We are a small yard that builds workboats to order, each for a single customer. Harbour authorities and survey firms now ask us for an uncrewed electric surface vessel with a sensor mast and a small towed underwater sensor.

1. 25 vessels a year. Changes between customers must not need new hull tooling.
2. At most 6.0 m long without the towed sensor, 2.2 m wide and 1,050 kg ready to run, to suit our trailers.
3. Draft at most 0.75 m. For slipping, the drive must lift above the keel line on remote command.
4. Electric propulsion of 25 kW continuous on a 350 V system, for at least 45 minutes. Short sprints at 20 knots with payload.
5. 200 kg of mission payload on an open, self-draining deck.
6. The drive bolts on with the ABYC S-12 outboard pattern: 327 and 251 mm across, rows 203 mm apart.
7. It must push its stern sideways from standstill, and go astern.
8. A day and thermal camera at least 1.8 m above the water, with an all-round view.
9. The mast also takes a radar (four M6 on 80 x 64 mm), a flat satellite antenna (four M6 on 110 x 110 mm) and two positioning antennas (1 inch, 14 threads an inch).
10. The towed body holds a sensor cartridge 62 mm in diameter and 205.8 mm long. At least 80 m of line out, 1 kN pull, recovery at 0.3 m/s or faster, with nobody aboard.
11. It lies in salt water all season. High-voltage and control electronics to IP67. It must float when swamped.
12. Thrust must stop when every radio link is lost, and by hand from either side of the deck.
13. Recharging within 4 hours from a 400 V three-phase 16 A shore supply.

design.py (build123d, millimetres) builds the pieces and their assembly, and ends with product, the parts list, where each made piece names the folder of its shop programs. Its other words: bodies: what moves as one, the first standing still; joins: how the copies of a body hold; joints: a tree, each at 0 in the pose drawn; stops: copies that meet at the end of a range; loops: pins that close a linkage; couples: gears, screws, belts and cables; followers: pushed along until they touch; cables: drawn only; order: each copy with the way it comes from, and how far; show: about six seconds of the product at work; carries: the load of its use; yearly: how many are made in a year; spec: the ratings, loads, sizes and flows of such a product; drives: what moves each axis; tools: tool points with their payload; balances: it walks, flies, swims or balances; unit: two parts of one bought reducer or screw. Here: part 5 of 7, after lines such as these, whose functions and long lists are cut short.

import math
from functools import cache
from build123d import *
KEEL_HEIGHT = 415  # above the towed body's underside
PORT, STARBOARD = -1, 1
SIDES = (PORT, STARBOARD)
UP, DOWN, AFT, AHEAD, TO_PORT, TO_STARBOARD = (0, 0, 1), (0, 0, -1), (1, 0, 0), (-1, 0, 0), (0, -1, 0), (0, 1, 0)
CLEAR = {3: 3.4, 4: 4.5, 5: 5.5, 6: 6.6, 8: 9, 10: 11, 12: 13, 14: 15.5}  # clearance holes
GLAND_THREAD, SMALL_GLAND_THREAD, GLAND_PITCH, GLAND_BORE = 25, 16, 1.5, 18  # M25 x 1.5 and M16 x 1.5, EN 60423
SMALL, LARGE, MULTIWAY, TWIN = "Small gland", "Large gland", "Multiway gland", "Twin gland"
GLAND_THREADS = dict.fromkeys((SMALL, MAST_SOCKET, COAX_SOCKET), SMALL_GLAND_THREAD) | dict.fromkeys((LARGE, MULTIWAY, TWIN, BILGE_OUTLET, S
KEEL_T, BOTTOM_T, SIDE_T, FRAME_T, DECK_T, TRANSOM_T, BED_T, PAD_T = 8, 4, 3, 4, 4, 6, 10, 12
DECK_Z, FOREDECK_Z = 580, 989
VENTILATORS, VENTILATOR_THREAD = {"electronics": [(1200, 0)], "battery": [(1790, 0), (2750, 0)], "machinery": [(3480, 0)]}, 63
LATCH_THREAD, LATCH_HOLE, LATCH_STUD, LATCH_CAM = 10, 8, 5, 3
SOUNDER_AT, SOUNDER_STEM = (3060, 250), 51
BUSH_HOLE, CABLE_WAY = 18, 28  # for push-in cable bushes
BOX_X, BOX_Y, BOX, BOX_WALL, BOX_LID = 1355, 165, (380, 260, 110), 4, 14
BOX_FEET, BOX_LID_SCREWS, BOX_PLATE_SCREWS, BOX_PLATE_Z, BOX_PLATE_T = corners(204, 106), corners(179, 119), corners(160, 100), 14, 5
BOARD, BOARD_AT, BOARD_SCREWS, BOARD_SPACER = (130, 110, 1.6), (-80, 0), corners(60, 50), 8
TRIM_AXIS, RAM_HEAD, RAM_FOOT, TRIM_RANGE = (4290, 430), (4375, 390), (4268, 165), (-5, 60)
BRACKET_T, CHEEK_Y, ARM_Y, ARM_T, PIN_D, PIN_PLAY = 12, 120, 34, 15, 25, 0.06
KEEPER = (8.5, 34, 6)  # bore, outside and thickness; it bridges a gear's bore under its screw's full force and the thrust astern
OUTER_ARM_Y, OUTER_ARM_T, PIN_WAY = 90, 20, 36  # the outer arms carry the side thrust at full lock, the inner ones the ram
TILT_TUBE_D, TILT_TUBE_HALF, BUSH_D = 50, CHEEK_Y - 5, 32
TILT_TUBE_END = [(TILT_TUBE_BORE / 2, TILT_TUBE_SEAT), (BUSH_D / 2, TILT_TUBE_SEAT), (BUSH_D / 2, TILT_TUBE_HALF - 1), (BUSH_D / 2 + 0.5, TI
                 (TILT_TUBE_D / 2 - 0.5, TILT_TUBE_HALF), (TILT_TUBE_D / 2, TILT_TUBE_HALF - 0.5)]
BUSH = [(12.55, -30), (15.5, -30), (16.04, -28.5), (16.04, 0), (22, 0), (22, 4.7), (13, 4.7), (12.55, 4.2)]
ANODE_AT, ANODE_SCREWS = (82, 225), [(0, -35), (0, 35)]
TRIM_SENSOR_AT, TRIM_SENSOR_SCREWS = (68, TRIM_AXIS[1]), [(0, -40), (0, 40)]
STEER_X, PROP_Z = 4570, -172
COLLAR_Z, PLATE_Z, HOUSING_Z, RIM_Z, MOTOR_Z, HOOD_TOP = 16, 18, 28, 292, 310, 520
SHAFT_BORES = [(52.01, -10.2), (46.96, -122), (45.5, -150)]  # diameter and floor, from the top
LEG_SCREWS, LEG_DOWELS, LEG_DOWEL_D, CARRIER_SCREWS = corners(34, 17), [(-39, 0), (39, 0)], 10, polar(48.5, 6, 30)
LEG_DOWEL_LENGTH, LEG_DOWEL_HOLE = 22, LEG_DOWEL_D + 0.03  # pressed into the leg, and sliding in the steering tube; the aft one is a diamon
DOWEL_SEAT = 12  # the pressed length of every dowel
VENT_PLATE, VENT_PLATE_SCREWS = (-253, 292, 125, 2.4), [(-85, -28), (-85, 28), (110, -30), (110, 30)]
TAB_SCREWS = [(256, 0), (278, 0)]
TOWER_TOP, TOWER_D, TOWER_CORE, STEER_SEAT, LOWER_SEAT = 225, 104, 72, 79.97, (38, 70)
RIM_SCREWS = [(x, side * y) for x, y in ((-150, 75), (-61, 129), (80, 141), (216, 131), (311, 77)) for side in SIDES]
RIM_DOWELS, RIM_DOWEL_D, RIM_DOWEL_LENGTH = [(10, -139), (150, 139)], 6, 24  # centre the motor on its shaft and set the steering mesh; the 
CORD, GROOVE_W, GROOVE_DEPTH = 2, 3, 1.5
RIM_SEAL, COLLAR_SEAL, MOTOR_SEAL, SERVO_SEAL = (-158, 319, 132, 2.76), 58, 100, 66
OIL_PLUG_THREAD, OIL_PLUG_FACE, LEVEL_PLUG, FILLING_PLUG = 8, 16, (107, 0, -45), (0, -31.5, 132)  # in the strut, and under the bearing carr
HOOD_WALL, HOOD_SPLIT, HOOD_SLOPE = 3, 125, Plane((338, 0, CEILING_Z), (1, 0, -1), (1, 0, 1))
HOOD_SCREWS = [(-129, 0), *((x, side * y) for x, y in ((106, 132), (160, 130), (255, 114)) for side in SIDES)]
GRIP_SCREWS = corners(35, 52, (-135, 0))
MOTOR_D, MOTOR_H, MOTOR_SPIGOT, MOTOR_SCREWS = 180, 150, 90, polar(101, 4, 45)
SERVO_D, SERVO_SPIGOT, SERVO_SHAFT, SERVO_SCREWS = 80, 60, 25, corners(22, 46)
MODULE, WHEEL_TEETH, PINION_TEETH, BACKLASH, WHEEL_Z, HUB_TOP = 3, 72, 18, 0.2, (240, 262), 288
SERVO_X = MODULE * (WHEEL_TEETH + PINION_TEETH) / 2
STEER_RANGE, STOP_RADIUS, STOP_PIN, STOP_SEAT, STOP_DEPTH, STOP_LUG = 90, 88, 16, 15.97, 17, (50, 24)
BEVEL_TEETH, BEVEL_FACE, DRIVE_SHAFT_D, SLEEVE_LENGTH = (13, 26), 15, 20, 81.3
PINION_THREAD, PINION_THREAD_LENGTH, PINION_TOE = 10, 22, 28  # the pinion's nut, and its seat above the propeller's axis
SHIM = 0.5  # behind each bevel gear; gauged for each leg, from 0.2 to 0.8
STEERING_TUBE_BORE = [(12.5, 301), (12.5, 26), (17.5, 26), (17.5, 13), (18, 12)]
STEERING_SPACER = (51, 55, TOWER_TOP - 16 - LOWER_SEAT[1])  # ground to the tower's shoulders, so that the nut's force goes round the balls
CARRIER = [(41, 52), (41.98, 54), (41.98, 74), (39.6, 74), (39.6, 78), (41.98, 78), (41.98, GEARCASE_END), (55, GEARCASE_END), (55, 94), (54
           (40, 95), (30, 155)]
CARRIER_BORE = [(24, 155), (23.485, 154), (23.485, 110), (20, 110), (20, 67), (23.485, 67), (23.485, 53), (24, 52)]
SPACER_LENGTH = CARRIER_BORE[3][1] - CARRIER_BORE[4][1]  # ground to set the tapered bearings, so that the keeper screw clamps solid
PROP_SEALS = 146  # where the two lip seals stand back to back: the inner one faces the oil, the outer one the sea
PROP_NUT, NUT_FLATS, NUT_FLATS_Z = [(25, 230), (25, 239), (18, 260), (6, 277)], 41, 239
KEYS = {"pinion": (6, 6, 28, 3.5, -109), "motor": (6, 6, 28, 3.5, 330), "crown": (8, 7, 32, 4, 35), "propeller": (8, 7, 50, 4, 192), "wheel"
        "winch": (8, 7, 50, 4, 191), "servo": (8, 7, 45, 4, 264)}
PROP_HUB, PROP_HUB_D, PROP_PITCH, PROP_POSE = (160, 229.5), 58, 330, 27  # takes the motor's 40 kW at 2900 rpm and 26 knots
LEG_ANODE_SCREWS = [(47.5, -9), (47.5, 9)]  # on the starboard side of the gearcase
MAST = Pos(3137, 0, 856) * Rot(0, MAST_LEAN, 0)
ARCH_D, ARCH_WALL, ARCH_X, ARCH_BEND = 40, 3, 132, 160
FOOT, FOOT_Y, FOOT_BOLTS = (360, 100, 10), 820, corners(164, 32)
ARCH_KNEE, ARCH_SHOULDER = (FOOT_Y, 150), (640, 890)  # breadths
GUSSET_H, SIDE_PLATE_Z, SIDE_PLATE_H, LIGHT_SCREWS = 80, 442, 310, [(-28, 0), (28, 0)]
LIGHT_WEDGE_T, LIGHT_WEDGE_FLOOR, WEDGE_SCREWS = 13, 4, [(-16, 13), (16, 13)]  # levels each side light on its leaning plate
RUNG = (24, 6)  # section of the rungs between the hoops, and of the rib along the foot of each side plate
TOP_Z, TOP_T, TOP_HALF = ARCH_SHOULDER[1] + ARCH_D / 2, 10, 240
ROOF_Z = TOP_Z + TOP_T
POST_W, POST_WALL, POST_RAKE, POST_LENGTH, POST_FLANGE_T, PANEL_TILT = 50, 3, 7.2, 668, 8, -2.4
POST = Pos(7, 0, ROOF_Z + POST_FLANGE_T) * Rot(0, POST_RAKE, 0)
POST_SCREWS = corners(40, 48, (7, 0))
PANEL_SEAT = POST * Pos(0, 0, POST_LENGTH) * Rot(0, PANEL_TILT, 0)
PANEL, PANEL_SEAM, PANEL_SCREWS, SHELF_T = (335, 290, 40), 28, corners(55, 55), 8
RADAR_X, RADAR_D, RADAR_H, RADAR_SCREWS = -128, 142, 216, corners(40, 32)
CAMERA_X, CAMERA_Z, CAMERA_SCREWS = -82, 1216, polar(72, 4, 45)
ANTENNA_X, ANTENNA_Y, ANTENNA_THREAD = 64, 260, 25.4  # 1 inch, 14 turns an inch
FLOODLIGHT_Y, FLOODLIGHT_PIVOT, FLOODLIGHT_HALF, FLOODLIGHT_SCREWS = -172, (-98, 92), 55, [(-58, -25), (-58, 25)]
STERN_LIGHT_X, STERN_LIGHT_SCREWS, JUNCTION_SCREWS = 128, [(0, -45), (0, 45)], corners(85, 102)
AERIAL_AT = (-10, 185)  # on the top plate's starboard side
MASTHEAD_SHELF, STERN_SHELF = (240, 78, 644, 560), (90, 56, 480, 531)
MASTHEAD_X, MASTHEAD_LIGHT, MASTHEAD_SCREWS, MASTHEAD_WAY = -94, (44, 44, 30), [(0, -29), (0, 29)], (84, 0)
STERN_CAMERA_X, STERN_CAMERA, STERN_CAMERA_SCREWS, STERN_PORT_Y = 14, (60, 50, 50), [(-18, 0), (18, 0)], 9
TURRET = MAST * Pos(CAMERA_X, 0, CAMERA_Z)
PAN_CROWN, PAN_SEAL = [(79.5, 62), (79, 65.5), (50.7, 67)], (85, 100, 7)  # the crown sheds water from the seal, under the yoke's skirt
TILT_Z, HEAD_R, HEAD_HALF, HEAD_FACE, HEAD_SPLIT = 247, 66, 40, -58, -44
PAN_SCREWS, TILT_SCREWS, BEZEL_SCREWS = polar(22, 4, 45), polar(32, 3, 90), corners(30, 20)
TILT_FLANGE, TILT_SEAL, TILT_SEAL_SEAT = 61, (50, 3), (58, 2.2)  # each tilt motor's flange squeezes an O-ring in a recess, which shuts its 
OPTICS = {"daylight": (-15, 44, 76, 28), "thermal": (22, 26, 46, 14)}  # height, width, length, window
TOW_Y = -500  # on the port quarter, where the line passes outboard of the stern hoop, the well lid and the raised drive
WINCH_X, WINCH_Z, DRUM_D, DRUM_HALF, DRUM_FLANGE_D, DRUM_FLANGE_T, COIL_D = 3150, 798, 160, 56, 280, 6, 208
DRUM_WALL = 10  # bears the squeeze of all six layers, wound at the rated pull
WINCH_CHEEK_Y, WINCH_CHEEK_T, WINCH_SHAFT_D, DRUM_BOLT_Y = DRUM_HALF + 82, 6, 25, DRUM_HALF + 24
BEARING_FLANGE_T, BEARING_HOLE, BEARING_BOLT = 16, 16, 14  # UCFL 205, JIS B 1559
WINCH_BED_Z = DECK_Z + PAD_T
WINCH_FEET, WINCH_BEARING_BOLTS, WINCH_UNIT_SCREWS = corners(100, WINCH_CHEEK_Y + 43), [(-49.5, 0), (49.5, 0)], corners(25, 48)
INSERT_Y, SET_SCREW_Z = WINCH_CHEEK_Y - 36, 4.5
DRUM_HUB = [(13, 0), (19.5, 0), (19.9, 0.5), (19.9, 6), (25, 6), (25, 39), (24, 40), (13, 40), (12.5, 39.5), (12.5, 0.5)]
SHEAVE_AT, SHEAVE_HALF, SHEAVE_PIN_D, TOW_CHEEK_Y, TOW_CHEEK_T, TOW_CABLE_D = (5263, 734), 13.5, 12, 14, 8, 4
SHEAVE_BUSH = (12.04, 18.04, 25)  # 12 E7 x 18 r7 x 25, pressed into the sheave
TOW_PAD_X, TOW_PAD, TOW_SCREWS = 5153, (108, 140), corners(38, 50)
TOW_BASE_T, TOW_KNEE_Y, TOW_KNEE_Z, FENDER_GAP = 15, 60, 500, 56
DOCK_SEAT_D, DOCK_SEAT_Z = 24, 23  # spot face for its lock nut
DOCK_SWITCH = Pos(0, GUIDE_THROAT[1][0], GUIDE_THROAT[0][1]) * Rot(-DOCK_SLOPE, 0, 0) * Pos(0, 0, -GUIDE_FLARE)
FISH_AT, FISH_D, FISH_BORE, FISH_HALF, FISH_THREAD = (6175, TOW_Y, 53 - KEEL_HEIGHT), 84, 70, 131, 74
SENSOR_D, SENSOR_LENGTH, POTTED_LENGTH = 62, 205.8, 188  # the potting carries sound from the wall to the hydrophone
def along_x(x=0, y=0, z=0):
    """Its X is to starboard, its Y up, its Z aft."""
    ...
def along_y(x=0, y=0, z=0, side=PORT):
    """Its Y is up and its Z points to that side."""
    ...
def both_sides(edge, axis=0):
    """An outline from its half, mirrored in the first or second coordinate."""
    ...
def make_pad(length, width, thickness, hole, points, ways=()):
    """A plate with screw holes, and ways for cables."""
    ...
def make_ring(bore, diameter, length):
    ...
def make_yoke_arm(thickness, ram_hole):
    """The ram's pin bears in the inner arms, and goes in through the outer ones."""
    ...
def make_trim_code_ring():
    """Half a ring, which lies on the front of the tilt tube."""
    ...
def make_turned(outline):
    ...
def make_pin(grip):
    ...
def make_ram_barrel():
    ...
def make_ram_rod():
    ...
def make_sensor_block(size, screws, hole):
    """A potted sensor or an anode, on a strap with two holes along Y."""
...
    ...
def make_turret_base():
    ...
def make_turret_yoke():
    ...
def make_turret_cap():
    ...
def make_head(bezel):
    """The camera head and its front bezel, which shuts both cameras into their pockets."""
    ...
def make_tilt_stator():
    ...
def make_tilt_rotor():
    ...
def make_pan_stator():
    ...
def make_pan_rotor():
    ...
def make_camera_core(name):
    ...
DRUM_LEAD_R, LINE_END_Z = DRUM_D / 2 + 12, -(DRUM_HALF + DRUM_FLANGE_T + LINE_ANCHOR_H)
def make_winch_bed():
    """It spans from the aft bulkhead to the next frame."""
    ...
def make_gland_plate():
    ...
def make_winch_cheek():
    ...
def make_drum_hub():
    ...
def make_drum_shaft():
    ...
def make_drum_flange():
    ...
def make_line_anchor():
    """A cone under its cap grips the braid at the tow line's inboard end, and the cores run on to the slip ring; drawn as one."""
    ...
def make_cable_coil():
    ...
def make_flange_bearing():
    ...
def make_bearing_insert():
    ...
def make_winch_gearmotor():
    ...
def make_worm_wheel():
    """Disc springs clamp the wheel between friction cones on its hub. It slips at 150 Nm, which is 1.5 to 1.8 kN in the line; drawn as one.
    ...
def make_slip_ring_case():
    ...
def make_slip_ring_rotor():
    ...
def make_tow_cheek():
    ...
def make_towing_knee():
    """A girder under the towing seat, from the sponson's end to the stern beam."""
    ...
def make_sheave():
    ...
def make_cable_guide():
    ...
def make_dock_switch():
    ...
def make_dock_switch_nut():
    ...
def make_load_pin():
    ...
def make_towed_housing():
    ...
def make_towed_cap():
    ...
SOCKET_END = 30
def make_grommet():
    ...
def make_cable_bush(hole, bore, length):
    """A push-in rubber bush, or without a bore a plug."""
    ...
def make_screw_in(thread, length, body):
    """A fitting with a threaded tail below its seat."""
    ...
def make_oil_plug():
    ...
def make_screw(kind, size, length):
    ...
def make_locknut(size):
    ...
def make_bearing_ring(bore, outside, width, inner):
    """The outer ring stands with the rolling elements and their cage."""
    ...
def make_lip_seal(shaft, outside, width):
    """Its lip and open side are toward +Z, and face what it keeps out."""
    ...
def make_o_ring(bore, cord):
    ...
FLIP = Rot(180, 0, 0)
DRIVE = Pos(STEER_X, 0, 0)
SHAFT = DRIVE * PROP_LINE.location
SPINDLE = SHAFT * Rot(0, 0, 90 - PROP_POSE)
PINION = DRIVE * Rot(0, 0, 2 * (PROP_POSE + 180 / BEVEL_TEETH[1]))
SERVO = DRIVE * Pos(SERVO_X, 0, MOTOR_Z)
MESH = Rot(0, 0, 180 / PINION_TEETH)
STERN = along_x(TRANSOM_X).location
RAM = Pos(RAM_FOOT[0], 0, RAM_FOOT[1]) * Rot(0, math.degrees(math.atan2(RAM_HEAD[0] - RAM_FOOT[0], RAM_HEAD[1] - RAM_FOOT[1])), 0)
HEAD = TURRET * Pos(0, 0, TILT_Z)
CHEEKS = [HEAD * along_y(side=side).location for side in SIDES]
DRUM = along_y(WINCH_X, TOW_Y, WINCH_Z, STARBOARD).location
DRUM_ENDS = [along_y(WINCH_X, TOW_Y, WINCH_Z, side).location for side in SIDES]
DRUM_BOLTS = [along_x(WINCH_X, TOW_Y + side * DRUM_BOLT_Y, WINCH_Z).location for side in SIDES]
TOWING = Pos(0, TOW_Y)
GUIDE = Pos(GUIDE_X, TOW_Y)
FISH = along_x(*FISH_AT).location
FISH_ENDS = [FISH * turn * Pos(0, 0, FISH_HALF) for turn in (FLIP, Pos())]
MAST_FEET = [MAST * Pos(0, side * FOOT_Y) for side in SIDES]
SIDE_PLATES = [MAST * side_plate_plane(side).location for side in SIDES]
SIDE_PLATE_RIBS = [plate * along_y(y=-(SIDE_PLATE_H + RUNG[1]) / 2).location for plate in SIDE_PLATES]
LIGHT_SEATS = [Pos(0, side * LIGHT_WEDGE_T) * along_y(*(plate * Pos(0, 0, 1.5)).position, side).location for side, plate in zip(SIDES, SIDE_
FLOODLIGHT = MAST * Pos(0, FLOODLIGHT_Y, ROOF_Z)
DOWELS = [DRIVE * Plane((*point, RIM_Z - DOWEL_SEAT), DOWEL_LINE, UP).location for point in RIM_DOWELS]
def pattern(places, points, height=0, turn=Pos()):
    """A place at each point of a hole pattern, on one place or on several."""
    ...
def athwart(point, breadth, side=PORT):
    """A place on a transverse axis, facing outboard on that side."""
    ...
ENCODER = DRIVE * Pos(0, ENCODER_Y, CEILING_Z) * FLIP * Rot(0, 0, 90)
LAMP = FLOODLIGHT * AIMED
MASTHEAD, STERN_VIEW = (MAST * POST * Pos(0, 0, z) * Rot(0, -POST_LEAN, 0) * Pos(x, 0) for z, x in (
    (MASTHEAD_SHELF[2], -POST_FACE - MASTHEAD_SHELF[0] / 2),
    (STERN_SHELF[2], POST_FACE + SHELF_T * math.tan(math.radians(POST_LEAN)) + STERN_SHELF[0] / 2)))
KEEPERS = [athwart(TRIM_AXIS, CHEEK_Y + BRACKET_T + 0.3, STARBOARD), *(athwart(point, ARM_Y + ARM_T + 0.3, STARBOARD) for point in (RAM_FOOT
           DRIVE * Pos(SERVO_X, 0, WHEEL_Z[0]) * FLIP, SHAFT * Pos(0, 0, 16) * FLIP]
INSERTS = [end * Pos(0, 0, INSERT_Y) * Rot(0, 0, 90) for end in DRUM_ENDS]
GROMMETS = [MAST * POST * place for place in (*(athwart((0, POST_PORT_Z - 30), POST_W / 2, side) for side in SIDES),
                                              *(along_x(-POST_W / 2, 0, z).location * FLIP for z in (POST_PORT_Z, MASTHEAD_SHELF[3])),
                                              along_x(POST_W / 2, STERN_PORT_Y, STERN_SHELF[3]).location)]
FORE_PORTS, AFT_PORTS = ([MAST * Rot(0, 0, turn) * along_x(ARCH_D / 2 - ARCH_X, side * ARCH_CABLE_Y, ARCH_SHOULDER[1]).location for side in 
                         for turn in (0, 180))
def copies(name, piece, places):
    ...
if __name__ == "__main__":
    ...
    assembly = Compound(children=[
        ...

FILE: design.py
        *copies("Ram pin", make_pin(2 * (ARM_Y + ARM_T)), [athwart(point, ARM_Y + ARM_T) * FLIP for point in (RAM_FOOT, RAM_HEAD)]),  # Ram pin
        *copies("Keeper washer", make_ring(*KEEPER), KEEPERS),  # Keeper washer
        *copies("Keeper screw", make_screw("cap", 8, 20), [keeper * Pos(0, 0, KEEPER[2]) for keeper in KEEPERS]),  # Keeper screw
        RAM * make_ram_barrel(),  # Ram barrel-1
        RAM * make_ram_rod(),  # Ram rod-1
        *copies("Anode", make_sensor_block((40, 54, 13), ANODE_SCREWS, CLEAR[6]), pattern(STERN, both_sides([ANODE_AT]), BRACKET_T)),  # Anode
        STERN * Pos(*TRIM_SENSOR_AT, BRACKET_T) * make_sensor_block((26, 40, 22), TRIM_SENSOR_SCREWS, CLEAR[6]),  # Trim sensor-1
        *copies("Bracket screw", make_screw("cap", 6, 14), pattern(pattern(STERN, both_sides([ANODE_AT])), ANODE_SCREWS, BRACKET_T + 4) + pattern(STERN * Pos(*TRIM_SENSOR_AT), TRIM_SENSOR_SCREWS, BRACKET_T + 4)),  # Bracket screw

        DRIVE * make_motor_plate(),  # Motor plate-1
        *copies("Yoke arm", make_yoke_arm(ARM_T, PIN_D), [Pos(0, side * (ARM_Y + ARM_T / 2)) for side in SIDES]),  # Yoke arm
        *copies("Outer yoke arm", make_yoke_arm(OUTER_ARM_T, PIN_WAY), [Pos(0, side * (OUTER_ARM_Y + OUTER_ARM_T / 2)) for side in SIDES]),  # Outer yoke arm
        athwart(TRIM_AXIS, 0) * make_turned(both_sides(TILT_TUBE_END, 1)),  # Tilt tube-1
        *copies("Pivot bush", make_turned(BUSH), [athwart(TRIM_AXIS, TILT_TUBE_HALF, side) for side in SIDES]),  # Pivot bush
        athwart(TRIM_AXIS, TRIM_SENSOR_AT[0] - 5, STARBOARD) * make_trim_code_ring(),  # Trim code ring-1
        DRIVE * make_drive_housing(),  # Drive housing-1
        *copies("Rim screw", make_screw("cap", 8, 35), pattern(DRIVE, RIM_SCREWS, MOTOR_Z)),  # Rim screw
        DOWELS[0] * make_ring(0, RIM_DOWEL_D, RIM_DOWEL_LENGTH),  # Rim dowel-1
        DOWELS[1] * make_diamond_dowel(RIM_DOWEL_D, RIM_DOWEL_LENGTH),  # Diamond dowel-1
        DRIVE * Pos(0, 0, -GROOVE_DEPTH / 2) * along_rim(Wire.make_circle(CORD / 2)),  # Rim O-ring-1
        DRIVE * Pos(0, 0, MOTOR_Z - GROOVE_DEPTH / 2) * make_o_ring(MOTOR_SEAL, CORD),  # Motor O-ring-1
        SERVO * Pos(0, 0, -GROOVE_DEPTH / 2) * make_o_ring(SERVO_SEAL, CORD),  # Servo O-ring-1
        DRIVE * make_ventilation_plate(),  # Ventilation plate-1
        *copies("Plate screw", make_screw("countersunk", 6, 20), pattern(DRIVE, VENT_PLATE_SCREWS, PLATE_Z, FLIP)),  # Plate screw
        DRIVE * make_trim_tab(),  # Trim tab-1
        *copies("Tab screw", make_screw("button", 5, 16), pattern(DRIVE, TAB_SCREWS, HOUSING_Z)),  # Tab screw
        DRIVE * make_hood(True),  # Motor hood-1
        DRIVE * make_hood(False),  # Servo hood-1
        *copies("Hood screw", make_screw("button", 5, 16), pattern(DRIVE, HOOD_SCREWS, MOTOR_Z + 6)),  # Hood screw
        *copies("Gland post", make_gland_post(), [DRIVE * Rot(0, 0, turn) for turn in (180, 0)]),  # Gland post
        DRIVE * make_tail_grip(),  # Tail grip-1
        *copies("Tail grip screw", make_screw("pan", 3.5, 13), pattern(DRIVE * HOOD_SLOPE.location, GRIP_SCREWS, -HOOD_WALL, FLIP)),  # Tail grip screw
        DRIVE * Pos(0, 0, MOTOR_Z) * make_motor_stator(),  # Motor stator-1
        PINION * Pos(0, 0, MOTOR_Z) * make_motor_rotor(),  # Motor rotor-1
        *copies("Motor screw", make_screw("cap", 8, 20), pattern(DRIVE, MOTOR_SCREWS, MOTOR_Z + 10)),  # Motor screw
        SERVO * make_servo_case(),  # Steering servo-1
        SERVO * MESH * make_servo_output(),  # Servo output-1
        SERVO * make_servo_rotor(),  # Servo rotor-1
        *copies("Servo screw", make_screw("cap", 6, 20), pattern(SERVO, SERVO_SCREWS, 10)),  # Servo screw
        DRIVE * Pos(SERVO_X, 0) * MESH * make_steering_pinion(),  # Steering pinion-1
        DRIVE * make_steering_wheel(),  # Steering gear-1
        DRIVE * Pos(-STOP_RADIUS, 0, WHEEL_Z[1] - STOP_DEPTH + 1) * make_ring(0, STOP_PIN, 32),  # Stop pin-1
        *copies("Stop lug", make_stop_lug(), [DRIVE * Pos(0, side * STOP_RADIUS) for side in SIDES]),  # Stop lug
        ENCODER * make_sensor_block((20, 28, 23), ENCODER_SCREWS, CLEAR[6]),  # Steering encoder-1
        *copies("Encoder screw", make_screw("cap", 6, 14), pattern(ENCODER, ENCODER_SCREWS, 4)),  # Encoder screw
        DRIVE * Pos(0, 0, WHEEL_Z[1]) * make_ring(2 * ENCODER_Y - 16, 2 * ENCODER_Y + 16, 4),  # Steering code ring-1
        *copies("Steering bearing outer ring", make_bearing_ring(50, 80, 16, False), [DRIVE * Pos(0, 0, z - 16) for z in (LOWER_SEAT[1], TOWER_TOP)]),  # Steering bearing outer ring
        *copies("Steering bearing inner ring", make_bearing_ring(50, 80, 16, True), [DRIVE * Pos(0, 0, z - 16) for z in (LOWER_SEAT[1], TOWER_TOP)]),  # Steering bearing inner ring
        *copies("Steering seal", make_lip_seal(55, 80, 7), [DRIVE * Pos(0, 0, LOWER_SEAT[0] + z) * FLIP for z in (8, 15)]),  # Steering seal

        DRIVE * make_leg(),  # Leg-1
        DRIVE * make_steering_tube(),  # Steering tube-1
        DRIVE * Pos(0, 0, LOWER_SEAT[1]) * make_ring(*STEERING_SPACER),  # Steering spacer-1
        *copies("Leg screw", make_screw("cap", 8, 25), pattern(DRIVE, LEG_SCREWS, 27)),  # Leg screw
        DRIVE * Pos(*LEG_DOWELS[0], COLLAR_Z - DOWEL_SEAT) * make_ring(0, LEG_DOWEL_D, LEG_DOWEL_LENGTH),  # Leg dowel-1
        DRIVE * Pos(*LEG_DOWELS[1], COLLAR_Z - DOWEL_SEAT) * make_diamond_dowel(LEG_DOWEL_D, LEG_DOWEL_LENGTH),  # Leg diamond dowel-1
        DRIVE * Pos(0, 0, COLLAR_Z - GROOVE_DEPTH / 2) * make_o_ring(COLLAR_SEAL, CORD),  # Collar O-ring-1
        *copies("Oil plug", make_oil_plug(), [DRIVE * along_x(*LEVEL_PLUG).location, SHAFT * along_y(*FILLING_PLUG).location]),  # Oil plug
        DRIVE * Pos(22.5, 0, KEYS["wheel"][4]) * make_key("wheel"),  # Steering key-1
        DRIVE * Pos(0, 0, HUB_TOP) * make_shaft_nut(),  # Steering nut-1
        PINION * make_drive_shaft(),  # Drive shaft-1
        PINION * Pos(0, 0, PROP_Z + PINION_TOE) * FLIP * make_locknut(PINION_THREAD),  # Pinion nut-1
        *copies("Shaft key", make_key("pinion"), [PINION * Pos(DRIVE_SHAFT_D / 2, 0, KEYS[name][4]) for name in ("pinion", "motor")]),  # Shaft key
        DRIVE * Pos(0, 0, SHAFT_BORES[0][1] - SHIM - SLEEVE_LENGTH) * make_ring(21, 25, SLEEVE_LENGTH),  # Thrust sleeve-1
        DRIVE * Pos(0, 0, SHAFT_BORES[0][1] - SHIM) * make_ring(20.1, 28, SHIM),  # Pinion shim-1
        DRIVE * Pos(0, 0, SHAFT_BORES[0][1]) * make_bearing_ring(20, 52, 22.2, False),  # Shaft bearing outer ring-1
        DRIVE * Pos(0, 0, SHAFT_BORES[0][1]) * make_bearing_ring(20, 52, 22.2, True),  # Shaft bearing inner ring-1
        DRIVE * Pos(0, 0, STEERING_TUBE_BORE[1][1]) * FLIP * make_lip_seal(22, 35, 7),  # Shaft seal-1
        DRIVE * Pos(0, 0, SHAFT_BORES[1][1]) * make_ring(35, 47, 17),  # Needle bearing-1
        PINION * Pos(0, 0, PROP_Z) * make_bevel_gear(False),  # Bevel pinion-1
        SPINDLE * make_bevel_gear(True),  # Crown gear-1
        SHAFT * Pos(0, 0, CARRIER[0][1] - SHIM) * make_ring(25.1, 31, SHIM),  # Crown shim-1
        SPINDLE * make_propeller_shaft(),  # Propeller shaft-1
        SPINDLE * Pos(12.5, 0, KEYS["crown"][4]) * make_key("crown"),  # Crown key-1
        SPINDLE * Pos(12.5, 0, KEYS["propeller"][4]) * make_key("propeller"),  # Propeller key-1
        SHAFT * make_bearing_carrier(),  # Bearing carrier-1
        *copies("Thrust bearing outer ring", make_bearing_ring(25, 47, 15, False), [SHAFT * Pos(0, 0, x) for x in (52, 110)]),  # Thrust bearing outer ring
        *copies("Thrust bearing inner ring", make_bearing_ring(25, 47, 15, True), [SHAFT * Pos(0, 0, x) for x in (52, 110)]),  # Thrust bearing inner ring
        SHAFT * Pos(0, 0, CARRIER_BORE[4][1]) * make_ring(26, 30, SPACER_LENGTH),  # Bearing spacer-1
        *copies("Propeller seal", make_lip_seal(30, 47, 7), [SHAFT * Pos(0, 0, PROP_SEALS) * turn for turn in (FLIP, Pos())]),  # Propeller seal
        SHAFT * Pos(0, 0, 76) * make_o_ring(79, 3),  # Carrier O-ring-1
        *copies("Carrier screw", make_screw("cap", 5, 20), pattern(SHAFT, CARRIER_SCREWS, 95)),  # Carrier screw
        SHAFT * make_leg_anode(),  # Leg anode-1
        *copies("Leg anode screw", make_screw("cap", 5, 16), pattern(SHAFT, LEG_ANODE_SCREWS, 104)),  # Leg anode screw
        SHAFT * Pos(0, 0, PROP_HUB[0] - 3) * make_ring(25.3, 56, 3),  # Thrust washer-1
        SPINDLE * make_propeller(),  # Propeller-1
        SPINDLE * make_propeller_bush(),  # Propeller bush-1
        SPINDLE * make_propeller_nut(),  # Propeller nut-1
        SHAFT * Pos(0, 0, PROP_NUT[-1][1]) * make_screw("cap", 5, 35),  # Nut locking screw-1

        *copies("Mast base plate", make_pad(*FOOT, CLEAR[10], FOOT_BOLTS, both_sides([(ARCH_X, 0)])), MAST_FEET),  # Mast base plate
        *copies("Mast bolt", make_screw("hexagon", 10, 25), pattern(MAST_FEET, FOOT_BOLTS, FOOT[2])),  # Mast bolt
        *copies("Arch hoop", make_arch_hoop(), [MAST * Rot(0, 0, turn) * Pos(-ARCH_X, 0) for turn in (0, 180)]),  # Arch hoop
        *copies("Mast gusset", make_arch_plate(GUSSET_H, 6), [foot * along_y(z=FOOT[2] + GUSSET_H / 2).location for foot in MAST_FEET]),  # Mast gusset
        *copies("Mast side plate", make_arch_plate(SIDE_PLATE_H, 3, light=True), SIDE_PLATES),  # Mast side plate
        *copies("Mast rung", make_arch_plate(*RUNG), [MAST * along_y(0, side * 480, ARCH_SHOULDER[1] + 6).location for side in SIDES]),  # Mast rung
        *copies("Mast rib", make_mast_rib(), SIDE_PLATE_RIBS),  # Mast rib
        MAST * Pos(0, 0, TOP_Z) * make_top_plate(),  # Top plate-1
        MAST * Pos(0, 0, ROOF_Z) * make_post_flange(),  # Post flange-1
        *copies("Post screw", make_screw("hexagon", 8, 20), pattern(MAST, POST_SCREWS, ROOF_Z + POST_FLANGE_T)),  # Post screw
        MAST * POST * make_post(),  # Post-1
        *copies("Post grommet", make_grommet(), GROMMETS),  # Post grommet
        *copies("Cable grommet", make_cable_bush(BUSH_HOLE, 11, 6), [*FORE_PORTS, MAST * Pos(*ROOF_WAYS["floodlight"], ROOF_Z), AFT_PORTS[0]]),  # Cable grommet
        *copies("Blind grommet", make_cable_bush(BUSH_HOLE, 0, 6), AFT_PORTS[1:]),  # Blind grommet
        MAST * make_camera_shelf(),  # Camera shelf-1
        MAST * make_antenna_arm(),  # Antenna arm-1
        MAST * PANEL_SEAT * make_pad(136, 136, 5, CLEAR[6], PANEL_SCREWS, [(0, 0)]),  # Panel shelf-1
        MAST * PANEL_SEAT * Pos(0, 0, 5) * make_satellite_panel(),  # Satellite panel-1
        *copies("Panel screw", make_screw("cap", 6, 16), pattern(MAST * PANEL_SEAT, PANEL_SCREWS, 0, FLIP)),  # Panel screw
        MASTHEAD * make_pad(*MASTHEAD_SHELF[:2], SHELF_T, 6, [(MASTHEAD_X + x, y) for x, y in MASTHEAD_SCREWS], [MASTHEAD_WAY]),  # Masthead shelf-1
        MASTHEAD * Pos(MASTHEAD_X, 0, SHELF_T) * make_sensor_block(MASTHEAD_LIGHT, MASTHEAD_SCREWS, CLEAR[6]),  # Masthead light-1
        *copies("Masthead screw", make_screw("cap", 6, 12), pattern(MASTHEAD * Pos(MASTHEAD_X, 0), MASTHEAD_SCREWS, SHELF_T + 4)),  # Masthead screw
        STERN_VIEW * make_pad(*STERN_SHELF[:2], SHELF_T, CLEAR[6], [(STERN_CAMERA_X + x, y) for x, y in STERN_CAMERA_SCREWS]),  # Stern camera shelf-1
        STERN_VIEW * Pos(STERN_CAMERA_X, 0, SHELF_T) * make_stern_camera(),  # Stern camera-1
        *copies("Stern camera screw", make_screw("cap", 6, 16), pattern(STERN_VIEW * Pos(STERN_CAMERA_X, 0), STERN_CAMERA_SCREWS, 0, FLIP)),  # Stern camera screw
        MAST * Pos(RADAR_X, 0, ROOF_Z) * make_radar(),  # Radar-1
        *copies("Radar screw", make_screw("cap", 6, 20), pattern(MAST * Pos(RADAR_X, 0), RADAR_SCREWS, TOP_Z, FLIP)),  # Radar screw
        *copies("Antenna", make_antenna(), [MAST * Pos(ANTENNA_X, side * ANTENNA_Y, CAMERA_Z + TOP_T) for side in SIDES]),  # Antenna
        *copies("Antenna mount", make_antenna_mount(), [MAST * Pos(ANTENNA_X, side * ANTENNA_Y, CAMERA_Z) for side in SIDES] + [MAST * Pos(*AERIAL_AT, TOP_Z)]),  # Antenna mount
        MAST * Pos(*AERIAL_AT, ROOF_Z) * make_antenna(),  # Radio aerial-1
        MAST * Pos(0, 0, TOP_Z) * make_junction_unit(),  # Junction unit-1
        *copies("Junction screw", make_screw("button", 6, 20), pattern(MAST, JUNCTION_SCREWS, ROOF_Z)),  # Junction screw
        FLOODLIGHT * make_floodlight_bracket(),  # Floodlight bracket-1
        LAMP * make_floodlight(),  # Floodlight-1
        *copies("Floodlight screw", make_screw("cap", 6, 14), pattern(FLOODLIGHT, FLOODLIGHT_SCREWS, 4) + [LAMP * axis.offset(FLOODLIGHT_HALF).location for axis in LAMP_AXES]),  # Floodlight screw
        MAST * Pos(STERN_LIGHT_X, 0, ROOF_Z) * make_sensor_block((70, 70, 22), STERN_LIGHT_SCREWS, CLEAR[6]),  # Stern light-1
        *copies("Stern light screw", make_screw("cap", 6, 12), pattern(MAST * Pos(STERN_LIGHT_X, 0), STERN_LIGHT_SCREWS, ROOF_Z + 4)),  # Stern light screw
        LIGHT_SEATS[0] * make_light_wedge(PORT),  # Port wedge-1
        LIGHT_SEATS[1] * make_light_wedge(STARBOARD),  # Starboard wedge-1
        *copies("Wedge screw", make_screw("pan", 3.5, 13), pattern(SIDE_PLATES, WEDGE_SCREWS, -1.5, FLIP)),  # Wedge screw
        LIGHT_SEATS[0] * make_side_light(PORT),  # Port light-1
        LIGHT_SEATS[1] * make_side_light(STARBOARD),  # Starboard light-1
        *copies("Light screw", make_screw("cap", 4, 12), pattern(LIGHT_SEATS, LIGHT_SCREWS, -LIGHT_WEDGE_FLOOR, FLIP)),  # Light screw

        TURRET * make_turret_base(),  # Turret base-1
        *copies("Turret insert", make_ring(6, 7, 10).translate((0, 0, -10), transform=True), pattern(TURRET, CAMERA_SCREWS, 0, FLIP)),  # Turret insert
        *copies("Turret screw", make_screw("cap", 6, 16), pattern(TURRET, CAMERA_SCREWS, -SHELF_T, FLIP)),  # Turret screw
        TURRET * make_pan_stator(),  # Pan stator-1
        TURRET * make_pan_rotor(),  # Pan rotor-1
        *copies("Pan stator screw", make_screw("cap", 4, 10), pattern(TURRET, PAN_SCREWS, 4.5, FLIP)),  # Pan stator screw
        *copies("Pan rotor screw", make_screw("cap", 4, 12), pattern(TURRET, PAN_SCREWS, 40)),  # Pan rotor screw
        TURRET * Pos(0, 0, 48) * make_bearing_ring(80, 100, 10, False),  # Pan bearing outer ring-1
        TURRET * Pos(0, 0, 48) * make_bearing_ring(80, 100, 10, True),  # Pan bearing inner ring-1
        TURRET * Pos(0, 0, 59) * make_lip_seal(*PAN_SEAL),  # Pan seal-1
        TURRET * make_ring(0, 12.5, 28),  # Pan slip ring-1
        TURRET * Pos(0, 0, 28.05) * make_ring(0, 12.5, 12),  # Pan slip ring rotor-1
        TURRET * make_turret_yoke(),  # Turret yoke-1
        *copies("Turret bung", make_cable_bush(9, 0, 4), pattern(TURRET, PAN_SCREWS, TILT_Z - HEAD_R - 3)),  # Turret bung
        *copies("Tilt stator", make_tilt_stator(), CHEEKS),  # Tilt stator
        *copies("Tilt rotor", make_tilt_rotor(), CHEEKS),  # Tilt rotor
        *copies("Tilt O-ring", make_o_ring(*TILT_SEAL), [cheek * Pos(0, 0, TILT_FLANGE - TILT_SEAL_SEAT[1] / 2) for cheek in CHEEKS]),  # Tilt O-ring
        *copies("Turret cap", make_turret_cap(), CHEEKS),  # Turret cap
        *copies("Turret cap screw", make_screw("pan", 2.9, 16), pattern(CHEEKS, TILT_SCREWS, 68)),  # Turret cap screw
        HEAD * make_head(False),  # Camera head-1
        HEAD * make_head(True),  # Camera bezel-1
        *copies("Bezel screw", make_screw("pan", 2.9, 16), pattern(HEAD * along_x(HEAD_FACE).location, BEZEL_SCREWS, 8, FLIP)),  # Bezel screw
        HEAD * along_x(HEAD_FACE + 6.1, 0, OPTICS["daylight"][0]).location * make_camera_core("daylight"),  # Daylight camera-1
        HEAD * along_x(HEAD_FACE, 0, OPTICS["daylight"][0]).location * make_ring(0, OPTICS["daylight"][3], 2),  # Daylight window-1
        HEAD * along_x(HEAD_FACE + 6.1, 0, OPTICS["thermal"][0]).location * make_camera_core("thermal"),  # Thermal camera-1
        HEAD * along_x(HEAD_FACE, 0, OPTICS["thermal"][0]).location * make_ring(0, OPTICS["thermal"][3], 2),  # Thermal window-1

        Pos(0, 0, DECK_Z) * make_winch_bed(),  # Winch bed-1
        Pos(0, 0, DECK_Z) * make_gland_plate(),  # Gland plate-1
        *copies("Winch cheek", make_winch_cheek(), [Pos(WINCH_X, TOW_Y, WINCH_Z) * Rot(0, 0, turn) for turn in (180, 0)]),  # Winch cheek
        *copies("Winch bolt", make_screw("hexagon", 8, 16), pattern(Pos(WINCH_X, TOW_Y), WINCH_FEET, WINCH_BED_Z + WINCH_CHEEK_T)),  # Winch bolt
        *copies("Flange bearing", make_flange_bearing(), [end * Pos(0, 0, WINCH_CHEEK_Y) * FLIP for end in DRUM_ENDS]),  # Flange bearing
        *copies("Flange bearing inner ring", make_bearing_insert(), INSERTS),  # Flange bearing inner ring
        *copies("Bearing set screw", make_turned([(0, 0), (1.5, 0), (2.5, 1), (2.5, 5), (1.3, 5), (1.3, 3), (0, 3)]), [insert * along_x(WINCH_SHAFT_D / 2, 0, SET_SCREW_Z).location for insert in INSERTS]),  # Bearing set screw
        *copies("Bearing bolt", make_screw("hexagon", BEARING_BOLT, 40), pattern(DRUM_ENDS, WINCH_BEARING_BOLTS, WINCH_CHEEK_Y - BEARING_FLANGE_T, FLIP)),  # Bearing bolt
        *copies("Bearing nut", make_locknut(BEARING_BOLT), pattern(DRUM_ENDS, WINCH_BEARING_BOLTS, WINCH_CHEEK_Y + WINCH_CHEEK_T)),  # Bearing nut
        DRUM * Pos(0, 0, -DRUM_HALF) * make_ring(DRUM_D - 2 * DRUM_WALL, DRUM_D, 2 * DRUM_HALF),  # Drum barrel-1
        *copies("Drum flange", make_drum_flange(), [end * Pos(0, 0, DRUM_HALF) for end in DRUM_ENDS]),  # Drum flange
        *copies("Drum hub", make_drum_hub(), [end * Pos(0, 0, DRUM_HALF) for end in DRUM_ENDS]),  # Drum hub
        DRUM_ENDS[0] * Pos(0, DRUM_LEAD_R, DRUM_HALF + DRUM_FLANGE_T) * make_line_anchor(),  # Line anchor-1
        DRUM * make_drum_shaft(),  # Drum shaft-1
        *copies("Drum bolt", make_screw("cap", 8, 65), [across * FLIP * Pos(0, 0, DRUM_HUB[5][0]) for across in DRUM_BOLTS]),  # Drum bolt
        *copies("Drum nut", make_locknut(8), [across * Pos(0, 0, DRUM_HUB[5][0]) for across in DRUM_BOLTS]),  # Drum nut
        DRUM * Pos(WINCH_SHAFT_D / 2, 0, KEYS["winch"][4]) * make_key("winch"),  # Winch key-1
        DRUM * Pos(0, 0, WINCH_CHEEK_Y + WINCH_CHEEK_T) * make_winch_gearmotor(),  # Winch gearmotor-1
        DRUM * Pos(0, 0, WINCH_CHEEK_Y + WINCH_CHEEK_T) * make_worm_wheel(),  # Winch worm wheel-1
        DRUM_ENDS[0] * Pos(0, 0, WINCH_CHEEK_Y + WINCH_CHEEK_T) * make_slip_ring_case(),  # Winch slip ring-1
        DRUM_ENDS[0] * Pos(0, 0, WINCH_CHEEK_Y + WINCH_CHEEK_T + 2) * make_slip_ring_rotor(),  # Winch slip ring rotor-1
        *copies("Winch screw", make_screw("cap", 8, 20), pattern(DRUM_ENDS, WINCH_UNIT_SCREWS, WINCH_CHEEK_Y, FLIP)),  # Winch screw
        DRUM * Pos(0, 0, -DRUM_HALF) * make_cable_coil(),  # Cable coil-1
        Pos(TOW_PAD_X, TOW_Y, DECK_Z) * make_pad(*TOW_PAD, PAD_T, 8, TOW_SCREWS),  # Towing seat-1
        *copies("Towing knee", make_towing_knee(), [Pos(0, TOW_Y + side * TOW_KNEE_Y) for side in SIDES]),  # Towing knee
        Pos(TOW_PAD_X, TOW_Y, DECK_Z + PAD_T) * make_pad(*TOW_PAD, TOW_BASE_T, CLEAR[8], TOW_SCREWS),  # Sheave base-1
        *copies("Sheave cheek", make_tow_cheek(), [Pos(0, TOW_Y + side * (TOW_CHEEK_Y + TOW_CHEEK_T / 2)) for side in SIDES]),  # Sheave cheek
        *copies("Towing screw", make_screw("cap", 8, 25), pattern(Pos(TOW_PAD_X, TOW_Y), TOW_SCREWS, DECK_Z + PAD_T + TOW_BASE_T)),  # Towing screw
        TOWING * athwart(SHEAVE_AT, 0) * make_sheave(),  # Sheave-1
        TOWING * athwart(SHEAVE_AT, -SHEAVE_BUSH[2] / 2) * make_ring(*SHEAVE_BUSH),  # Sheave bush-1
        TOWING * athwart(SHEAVE_AT, 0, STARBOARD) * make_load_pin(),  # Load pin-1
        TOWING * athwart(SHEAVE_AT, TOW_CHEEK_Y + TOW_CHEEK_T) * make_locknut(10),  # Load pin nut-1
        GUIDE * make_cable_guide(),  # Cable guide-1
        GUIDE * DOCK_SWITCH * make_dock_switch(),  # Dock switch-1
        GUIDE * DOCK_SWITCH * Pos(0, 0, DOCK_SEAT_Z) * make_dock_switch_nut(),  # Dock switch nut-1
        FISH * make_towed_housing(),  # Towed housing-1
        *copies("Towed cap", make_towed_cap(), FISH_ENDS),  # Towed cap
        *copies("Towed O-ring", make_o_ring(73, 2), [end * Pos(0, 0, -7.5) for end in FISH_ENDS]),  # Towed O-ring
        FISH * Pos(0, 0, -SENSOR_LENGTH / 2) * make_ring(0, SENSOR_D, SENSOR_LENGTH),  # Towed sensor-1
        FISH * Pos(0, 0, -POTTED_LENGTH / 2) * make_ring(SENSOR_D, FISH_BORE, POTTED_LENGTH),  # Sensor potting-1
        FISH_ENDS[0] * Pos(0, 0, 32) * make_screw_in(16, 16, [(14, 0), (14, 6), (7, 16), (5, 30)]),  # Tow termination-1
        FISH_ENDS[1] * Pos(0, 0, 32) * make_screw_in(16, 16, [(12, 0), (12, 2), (10, 3)]),  # Depth sensor-1
    ])
    assembly.move(Pos(0, 0, KEEL_HEIGHT))


# ================================================================ The product
OLIVE, BLACK, CHARCOAL, SLATE, GREY, PEARL, ORANGE = (f"#{colour} paint" for colour in ("5d5540", "161718", "2c2d2f", "56595c", "8d8f91", "cfd0e0", "dd9a36"))
BARE, STEEL, RUBBER = "aluminium", "stainless steel", "black rubber"
MARINE_PLATE = "aluminium 5052-H32"
MACHINED = "aluminium 6061-T6"
SHAFT_STEEL = "stainless steel 17-4PH"  # bar bought aged to H1075, for the shafts that carry the overhung bevel gears
BRONZE = "phosphor bronze"
EXTRUDED, CAST_ALLOY, STAINLESS, GEAR_STEEL, ACETAL = "aluminium 6063-T6", "aluminium A356", "stainless steel 316", "case-hardening steel 16MnCr5", "acetal (POM)"
PITCH = {3: 0.5, 4: 0.7, 5: 0.8, 6: 1, 8: 1.25, 10: 1.5, 16: 2, GLAND_THREAD: GLAND_PITCH}
HATCH_LATCH = "quarter-turn compression latch 300 N with folding wing and screw-in socket M10"
SERVO_UNIT = "servo actuator 24 V 400 W, IP68, with driver, spring brake and 50:1 planetary gearbox"
WINCH_UNIT = "winch motor 24 V 750 W with spring brake, 60:1 worm gearbox, slip clutch in the worm wheel set to 150 Nm, and output encoder"


def made(folder, material, finish, **more):
    return {"folder": folder, "material": material, "finish": finish} | more


def bought(name, finish=None, grams=None, material=None, **more):
    return {key: value for key, value in ({"bought": name, "finish": finish, "grams": grams, "material": material} | more).items() if value}


def fastener(name):
    return bought(name, STEEL, material=STAINLESS)


def tapped(size, points, face, depth, pitch=None):
    return [{"male": False, "d": size, "pitch": pitch or PITCH[size], "from": [*p, face], "to": [*p, face + depth]} for p in points]


def stud(size, pitch, face, length):
    return [{"male": True, "d": size, "pitch": pitch, "from": [0, 0, face], "to": [0, 0, face + length]}]


def afloat(*point):
    return [round(v, 3) for v in Vector(*point) + Vector(0, 0, KEEL_HEIGHT)]


def spot(place, *point):
    return (place * Pos(*point)).position


def way(place, direction=UP):
    return tuple(spot(place, *direction) - place.position)


# Seacock, switches, breaker, pumps and power units are each drawn as one piece, and the stop board without its components
PIECES = {
    # Shell
    "Keel": made("keel", MARINE_PLATE, OLIVE),
    "Port bottom": made("port_bottom", MARINE_PLATE, OLIVE),
    "Starboard bottom": made("starboard_bottom", MARINE_PLATE, OLIVE),
    "Port chine flat": made("port_chine_flat", MARINE_PLATE, OLIVE),
    "Starboard chine flat": made("starboard_chine_flat", MARINE_PLATE, OLIVE),
    "Port lower side": made("port_lower_side", MARINE_PLATE, OLIVE),
    "Starboard lower side": made("starboard_lower_side", MARINE_PLATE, OLIVE),
    "Port upper side": made("port_upper_side", MARINE_PLATE, OLIVE),
    "Starboard upper side": made("starboard_upper_side", MARINE_PLATE, OLIVE),
    "Port strake": made("port_strake", MARINE_PLATE, OLIVE),
    "Starboard strake": made("starboard_strake", MARINE_PLATE, OLIVE),
    "Transom": made("transom", MARINE_PLATE, OLIVE),
    "Heel plate": made("heel_plate", MARINE_PLATE, OLIVE),
    "Sponson sole": made("sponson_sole", MARINE_PLATE, OLIVE),
    "Sponson end": made("sponson_end", MARINE_PLATE, OLIVE),
    "Well wall": made("well_wall", MARINE_PLATE, OLIVE),
    "Drain boss": made("drain_boss", MARINE_PLATE, BARE),
    # Framing
    "Bow frame": made("bow_frame", MARINE_PLATE, BARE),
    "Collision bulkhead": made("collision_bulkhead", MARINE_PLATE, GREY),
    "Fore frame": made("fore_frame", MARINE_PLATE, BARE),
    "Fore bulkhead": made("fore_bulkhead", MARINE_PLATE, BARE),
    "Aft bulkhead": made("aft_bulkhead", MARINE_PLATE, BARE),
    "Frame A": made("frame_a", MARINE_PLATE, BARE),
    "Frame B": made("frame_b", MARINE_PLATE, BARE),
    "Frame C": made("frame_c", MARINE_PLATE, BARE),
    "Frame D": made("frame_d", MARINE_PLATE, BARE),
    "Sponson frame": made("sponson_frame", MARINE_PLATE, BARE),
    "Inner stringer": made("inner_stringer", MARINE_PLATE, BARE),
    "Outer stringer": made("outer_stringer", MARINE_PLATE, BARE),
    "Transom doubler": made("transom_doubler", MARINE_PLATE, BARE),
    "Machinery bed": made("machinery_bed", MARINE_PLATE, BARE),
    "Electronics bed": made("electronics_bed", MARINE_PLATE, BARE),
    "Battery bearer": made("battery_bearer", MARINE_PLATE, BARE),
    "Pump seat": made("pump_seat", MARINE_PLATE, BARE),
    "Hull anode": bought("weld-on aluminium hull anode 1.3 kg, with aluminium strap", BARE, 1300, MARINE_PLATE),
    # Decks and gunwales
    "Deck": made("deck", MARINE_PLATE, GREY),
    "Scupper tube": made("scupper_tube", EXTRUDED, GREY),
    "Scupper valve": bought("bond-in deck scupper 43 with non-return ball, bore 25", "black plastic", 40, "PA6-GF30"),
    "Foredeck": made("foredeck", MARINE_PLATE, CHARCOAL),
    "Port gunwale": made("port_gunwale", EXTRUDED, CHARCOAL),
    "Starboard gunwale": made("starboard_gunwale", EXTRUDED, CHARCOAL),
    "Port coaming": made("port_coaming", MARINE_PLATE, GREY),
    "Starboard coaming": made("starboard_coaming", MARINE_PLATE, GREY),
    "Port side deck": made("port_side_deck", MARINE_PLATE, CHARCOAL),
    "Starboard side deck": made("starboard_side_deck", MARINE_PLATE, CHARCOAL),
    "Mast doubler": made("mast_doubler", MARINE_PLATE, BARE),
    "Stern beam": made("stern_beam", EXTRUDED, CHARCOAL),
    "Platform skirt": made("platform_skirt", EXTRUDED, BLACK),
    "Bow hatch rim": made("bow_hatch_rim", MARINE_PLATE, GREY),
    "Bow hatch gasket": bought("self-adhesive EPDM sponge gasket strip 15 x 15, for the bow hatch", RUBBER, material="foam"),
    "Bow hatch": made("bow_hatch", MARINE_PLATE, SLATE),
    "Electronics hatch rim": made("electronics_hatch_rim", MARINE_PLATE, GREY),
    "Electronics hatch gasket": bought("self-adhesive EPDM sponge gasket strip 15 x 15, for the electronics hatch", RUBBER, material="foam"),
    "Electronics hatch": made("electronics_hatch", MARINE_PLATE, SLATE),
    "Battery hatch rim": made("battery_hatch_rim", MARINE_PLATE, GREY),
    "Battery hatch gasket": bought("self-adhesive EPDM sponge gasket strip 15 x 15, for the battery hatch", RUBBER, material="foam"),
    "Battery hatch": made("battery_hatch", MARINE_PLATE, SLATE),
    "Service hatch rim": made("service_hatch_rim", MARINE_PLATE, GREY),
    "Service hatch gasket": bought("self-adhesive EPDM sponge gasket strip 15 x 15, for the service hatch", RUBBER, material="foam"),
    "Service hatch": made("service_hatch", MARINE_PLATE, SLATE),
    "Machinery hatch rim": made("machinery_hatch_rim", MARINE_PLATE, GREY),
    "Machinery hatch gasket": bought("self-adhesive EPDM sponge gasket strip 15 x 15, for the machinery hatch", RUBBER, material="foam"),
    "Machinery hatch": made("machinery_hatch", MARINE_PLATE, SLATE),
    "Hatch stiffener": made("hatch_stiffener", EXTRUDED, BARE),
    "Hatch handle": made("hatch_handle", MACHINED, SLATE),
    "Ventilator": bought("mushroom deck vent M63 x 1.5 with float valve and flame screen", "black plastic", 170, "ASA", threads=stud(VENTILATOR_THREAD, GLAND_PITCH, 0, -20)),
    "Ventilator nut": bought("back nut M63 x 1.5", "black plastic", 20, "PA6-GF30", threads=tapped(VENTILATOR_THREAD, [(0, 0)], 0, 10, GLAND_PITCH)),
    "Inspection port": bought("bond-in inspection port 150 with sealed screw lid", "#8d8f91 plastic", 210, "ASA"),
    "Hatch screw": fastener("ISO7380 M6x12"),

    "Latch socket": bought(HATCH_LATCH, STEEL, 3, STAINLESS, threads=stud(LATCH_THREAD, PITCH[LATCH_THREAD], 0, 1 - BED_T)),
    "Latch stud": bought(HATCH_LATCH, STEEL, 16, STAINLESS),
    "Well lid": made("well_lid", MARINE_PLATE, SLATE),
    "Fixed hinge leaf": bought("weld-on aluminium hinge 16 x 80", GREY, 35, MACHINED),
    "Moving hinge leaf": bought("weld-on aluminium hinge 16 x 80", GREY, 35, MACHINED),
    "Pad eye": bought("weld-on aluminium pad eye 40 x 26 x 8", GREY, 15, MACHINED),
    # Rails and fenders
    "Port rail": made("port_rail", MACHINED, BLACK),
    "Starboard rail": made("starboard_rail", MACHINED, BLACK),
    "Rail post": made("rail_post", MACHINED, BLACK),
    "Cleat leg": made("cleat_leg", MARINE_PLATE, BLACK),
    "Cleat horn": made("cleat_horn", MACHINED, BLACK),
    "Bow cleat doubler": made("bow_cleat_doubler", MARINE_PLATE, BARE),
    "Stern cleat doubler": made("stern_cleat_doubler", MARINE_PLATE, BARE),
    "Hoop seat": made("hoop_seat", MARINE_PLATE, GREY),
    "Hoop flange": made("hoop_flange", MARINE_PLATE, BLACK),
    "Stern hoop": made("stern_hoop", MACHINED, BLACK),
    "Hoop screw": fastener("ISO4762 M6x14"),
    "Port fender": bought("hollow D fender profile 64 x 32 for a T track, cut to 5.4 m for port", RUBBER, 5400, "rubber EPDM"),
    "Starboard fender": bought("hollow D fender profile 64 x 32 for a T track, cut to 5.4 m for starboard", RUBBER, 5400, "rubber EPDM"),
    "Stern track": made("stern_track", EXTRUDED, CHARCOAL),
    "Stern fender": bought("hollow D fender profile 64 x 32 for a T track, cut to 1.28 m", RUBBER, 1280, "rubber EPDM"),
    "Quarter fender": bought("hollow D fender profile 64 x 32 for a T track, cut to 0.28 m", RUBBER, 280, "rubber EPDM"),
    "Port rubbing strip": made("port_rubbing_strip", EXTRUDED, BLACK),
    "Starboard rubbing strip": made("starboard_rubbing_strip", EXTRUDED, BLACK),
    "Bow cap": made("bow_cap", "PA12", CHARCOAL),
    "Bow cap screw": fastener("TAPPING 3.5x19"),
    "Port corner cap": made("port_corner_cap", "PA12", BLACK),
    "Corner cap": made("corner_cap", "PA12", BLACK),
    # Equipment below deck
    "Buoyancy block": made("buoyancy_block", "foam", "#d9dde0 plastic"),
    "Fore buoyancy block": made("fore_buoyancy_block", "foam", "#d9dde0 plastic"),
    "Traction battery": bought("lithium-ion battery pack 350 V 28 kWh with BMS protection, thermistors, fuse, burst disc, gas sensor and service disconnect, IP67", BARE, 200000, MACHINED),
    "Battery screw": fastener("ISO4762 M8x20"),
    "Charger": bought("liquid-cooled on-board charger 11 kW, IP67", BARE, 14000),
    "Inverter": bought("liquid-cooled motor inverter 350 V 160 A, CAN, IP67", BARE, 9500),
    "Contactor box": bought("junction box 350 V with 160 A, 40 A and 10 A branch fuses, precharge, insulation monitor and two contactors, IP67", "#d8641c paint", 5800),
    "Converter": bought("isolated DC-DC converter 350 V to 24 V 2 kW, IP67", BARE, 3000),
    "Exchanger": bought("plate heat exchanger 3 kW, sea water to glycol", STEEL, 2800),
    "Service battery": bought("LiFePO4 battery 24 V 60 Ah with BMS protection, thermistor, 125 A terminal fuse and a 10 A fused standby outlet", "#27405e plastic", 15000),
    "Coolant tank": bought("coolant header tank 3 l with pressure cap", "white plastic", 3600),
    "Coolant pump": bought("coolant pump 24 V 60 W", "black plastic", 1300),
    "Sea pump": bought("self-priming sea water pump 24 V 60 W", "black plastic", 1600),
    "Load centre": bought("load centre 24 V 120 A with electronic fuses, CAN hub and winch driver, IP67", BARE, 3200),
    "Galvanic isolator": bought("fail-safe galvanic isolator 16 A for the shore earth, IP67", BARE, 600),
    "Unit screw": fastener("ISO4762 M6x14"),
    "Bilge pump": bought("ignition-protected bilge pump 24 V 40 W with level switch and non-return flap", "#b8322a plastic", 600),
    "Pump screw": fastener("ISO4762 M6x16"),
    "Echo sounder": bought("flush through-hull echo sounder 51 with its element tilted 20 degrees, CAN", "black plastic", 400, "PA6-GF30", threads=stud(SOUNDER_STEM, 2, 0, -60)),
    "Sounder nut": bought("hull nut 51", "black plastic", 15, "PA6-GF30", threads=tapped(SOUNDER_STEM, [(0, 0)], 0, 10, 2)),
    **{name: bought(f"enclosure base 380 x 260 x 110, IP67, with {count} glands", GREY, 3400, MACHINED,
                    threads=[*tapped(4, BOX_LID_SCREWS, BOX[2], -14), *tapped(4, BOX_PLATE_SCREWS, BOX_PLATE_Z, -10)])
       for name, count in (("Electronics box", "six"), ("Radio box", "seven"))},
    "Box lid": bought("enclosure lid 380 x 260 with gasket", GREY, 1300, MACHINED),
    "Box screw": fastener("ISO4762 M6x16"),
    "Box lid screw": fastener("ISO4762 M4x25"),
    "Mounting plate": made("mounting_plate", MARINE_PLATE, BARE),
    "Mounting screw": fastener("ISO4762 M4x12"),
    "Mission computer": bought("fanless mission computer 24 V 40 W", BLACK, 1400),
    "Network switch": bought("Ethernet switch 24 V 8 W, with power over Ethernet for the towed body", SLATE, 280),
    "Autopilot": bought("autopilot 24 V 3 W with attitude sensor, CAN, pulsed watchdog output, arming output and read-back input", SLATE, 280),
    "Router": bought("satellite and cellular router 24 V 10 W with a link contact, closed while the shore's heartbeat arrives", SLATE, 280),
    "Radio": bought("backup radio 868 MHz 24 V 8 W with serial link, a stop contact that opens on command and a link contact that opens on lost signal", SLATE, 280),
    "Stop board": made("stop_board", "FR4", "green plastic"),
    "Board spacer": bought("hexagon spacer M3 x 8, male and female", "brass", 1.5, threads=[*tapped(3, [(0, 0)], BOARD_SPACER, -6), *stud(3, 0.5, 0, -BOX_PLATE_T)]),
    "Module screw": fastener("ISO4762 M3x6"),
    "Small gland": bought("cable gland M16 x 1.5, IP68", "black plastic", 10, "PA6", threads=stud(GLAND_THREADS[SMALL], GLAND_PITCH, 0, -9)),
    "Large gland": bought("cable gland M25 x 1.5, IP68", "black plastic", 22, "PA6", threads=stud(GLAND_THREADS[LARGE], GLAND_PITCH, 0, -9)),
    "Multiway gland": bought("cable gland M25 x 1.5 with multi-hole insert 3 x 5, IP68", "black plastic", 22, "PA6",
                             threads=stud(GLAND_THREADS[MULTIWAY], GLAND_PITCH, 0, -9)),
    "Twin gland": bought("cable gland M25 x 1.5 with two-hole insert 2 x 8, IP68", "black plastic", 22, "PA6", threads=stud(GLAND_THREADS[TWIN], GLAND_PITCH, 0, -9)),
    "Frame grommet": bought("push-in membrane grommet 18, for bundles to 11.5", RUBBER, 2, "rubber EPDM"),
    "Mast socket": bought("keyed bulkhead coupler M16 x 1.5 for 24 V 16 A or Ethernet, IP68", "black plastic", 30, threads=stud(SMALL_GLAND_THREAD, GLAND_PITCH, 0, -SOCKET_END)),
    "Coaxial socket": bought("coaxial bulkhead coupler M16 x 1.5, 50 ohm, IP68", STEEL, 45, STAINLESS, threads=stud(SMALL_GLAND_THREAD, GLAND_PITCH, 0, -SOCKET_END)),
    "Bilge outlet": bought("skin fitting M25 x 1.5 with non-return valve and 19 tail", "black plastic", 25, "PA6-GF30", threads=stud(GLAND_THREAD, GLAND_PITCH, 0, -22)),
    "Cooling outlet": bought("skin fitting M25 x 1.5 with 10 tail", "black plastic", 22, "PA6-GF30", threads=stud(GLAND_THREAD, GLAND_PITCH, 0, -22)),
    "Hose union": bought("bulkhead union M25 x 1.5 with two 19 tails", "black plastic", 28, "PA6-GF30", threads=stud(GLAND_THREAD, GLAND_PITCH, 0, -22)),
    "Bay drain": bought("non-return bulkhead drain M25 x 1.5", "black plastic", 14, "PA6-GF30", threads=stud(GLAND_THREAD, GLAND_PITCH, 0, -10)),
    "Stop button": bought("emergency stop switch 24 V, normally closed, IP67, M25", "#c0281e plastic", 90, threads=stud(GLAND_THREAD, GLAND_PITCH, 0, -40)),
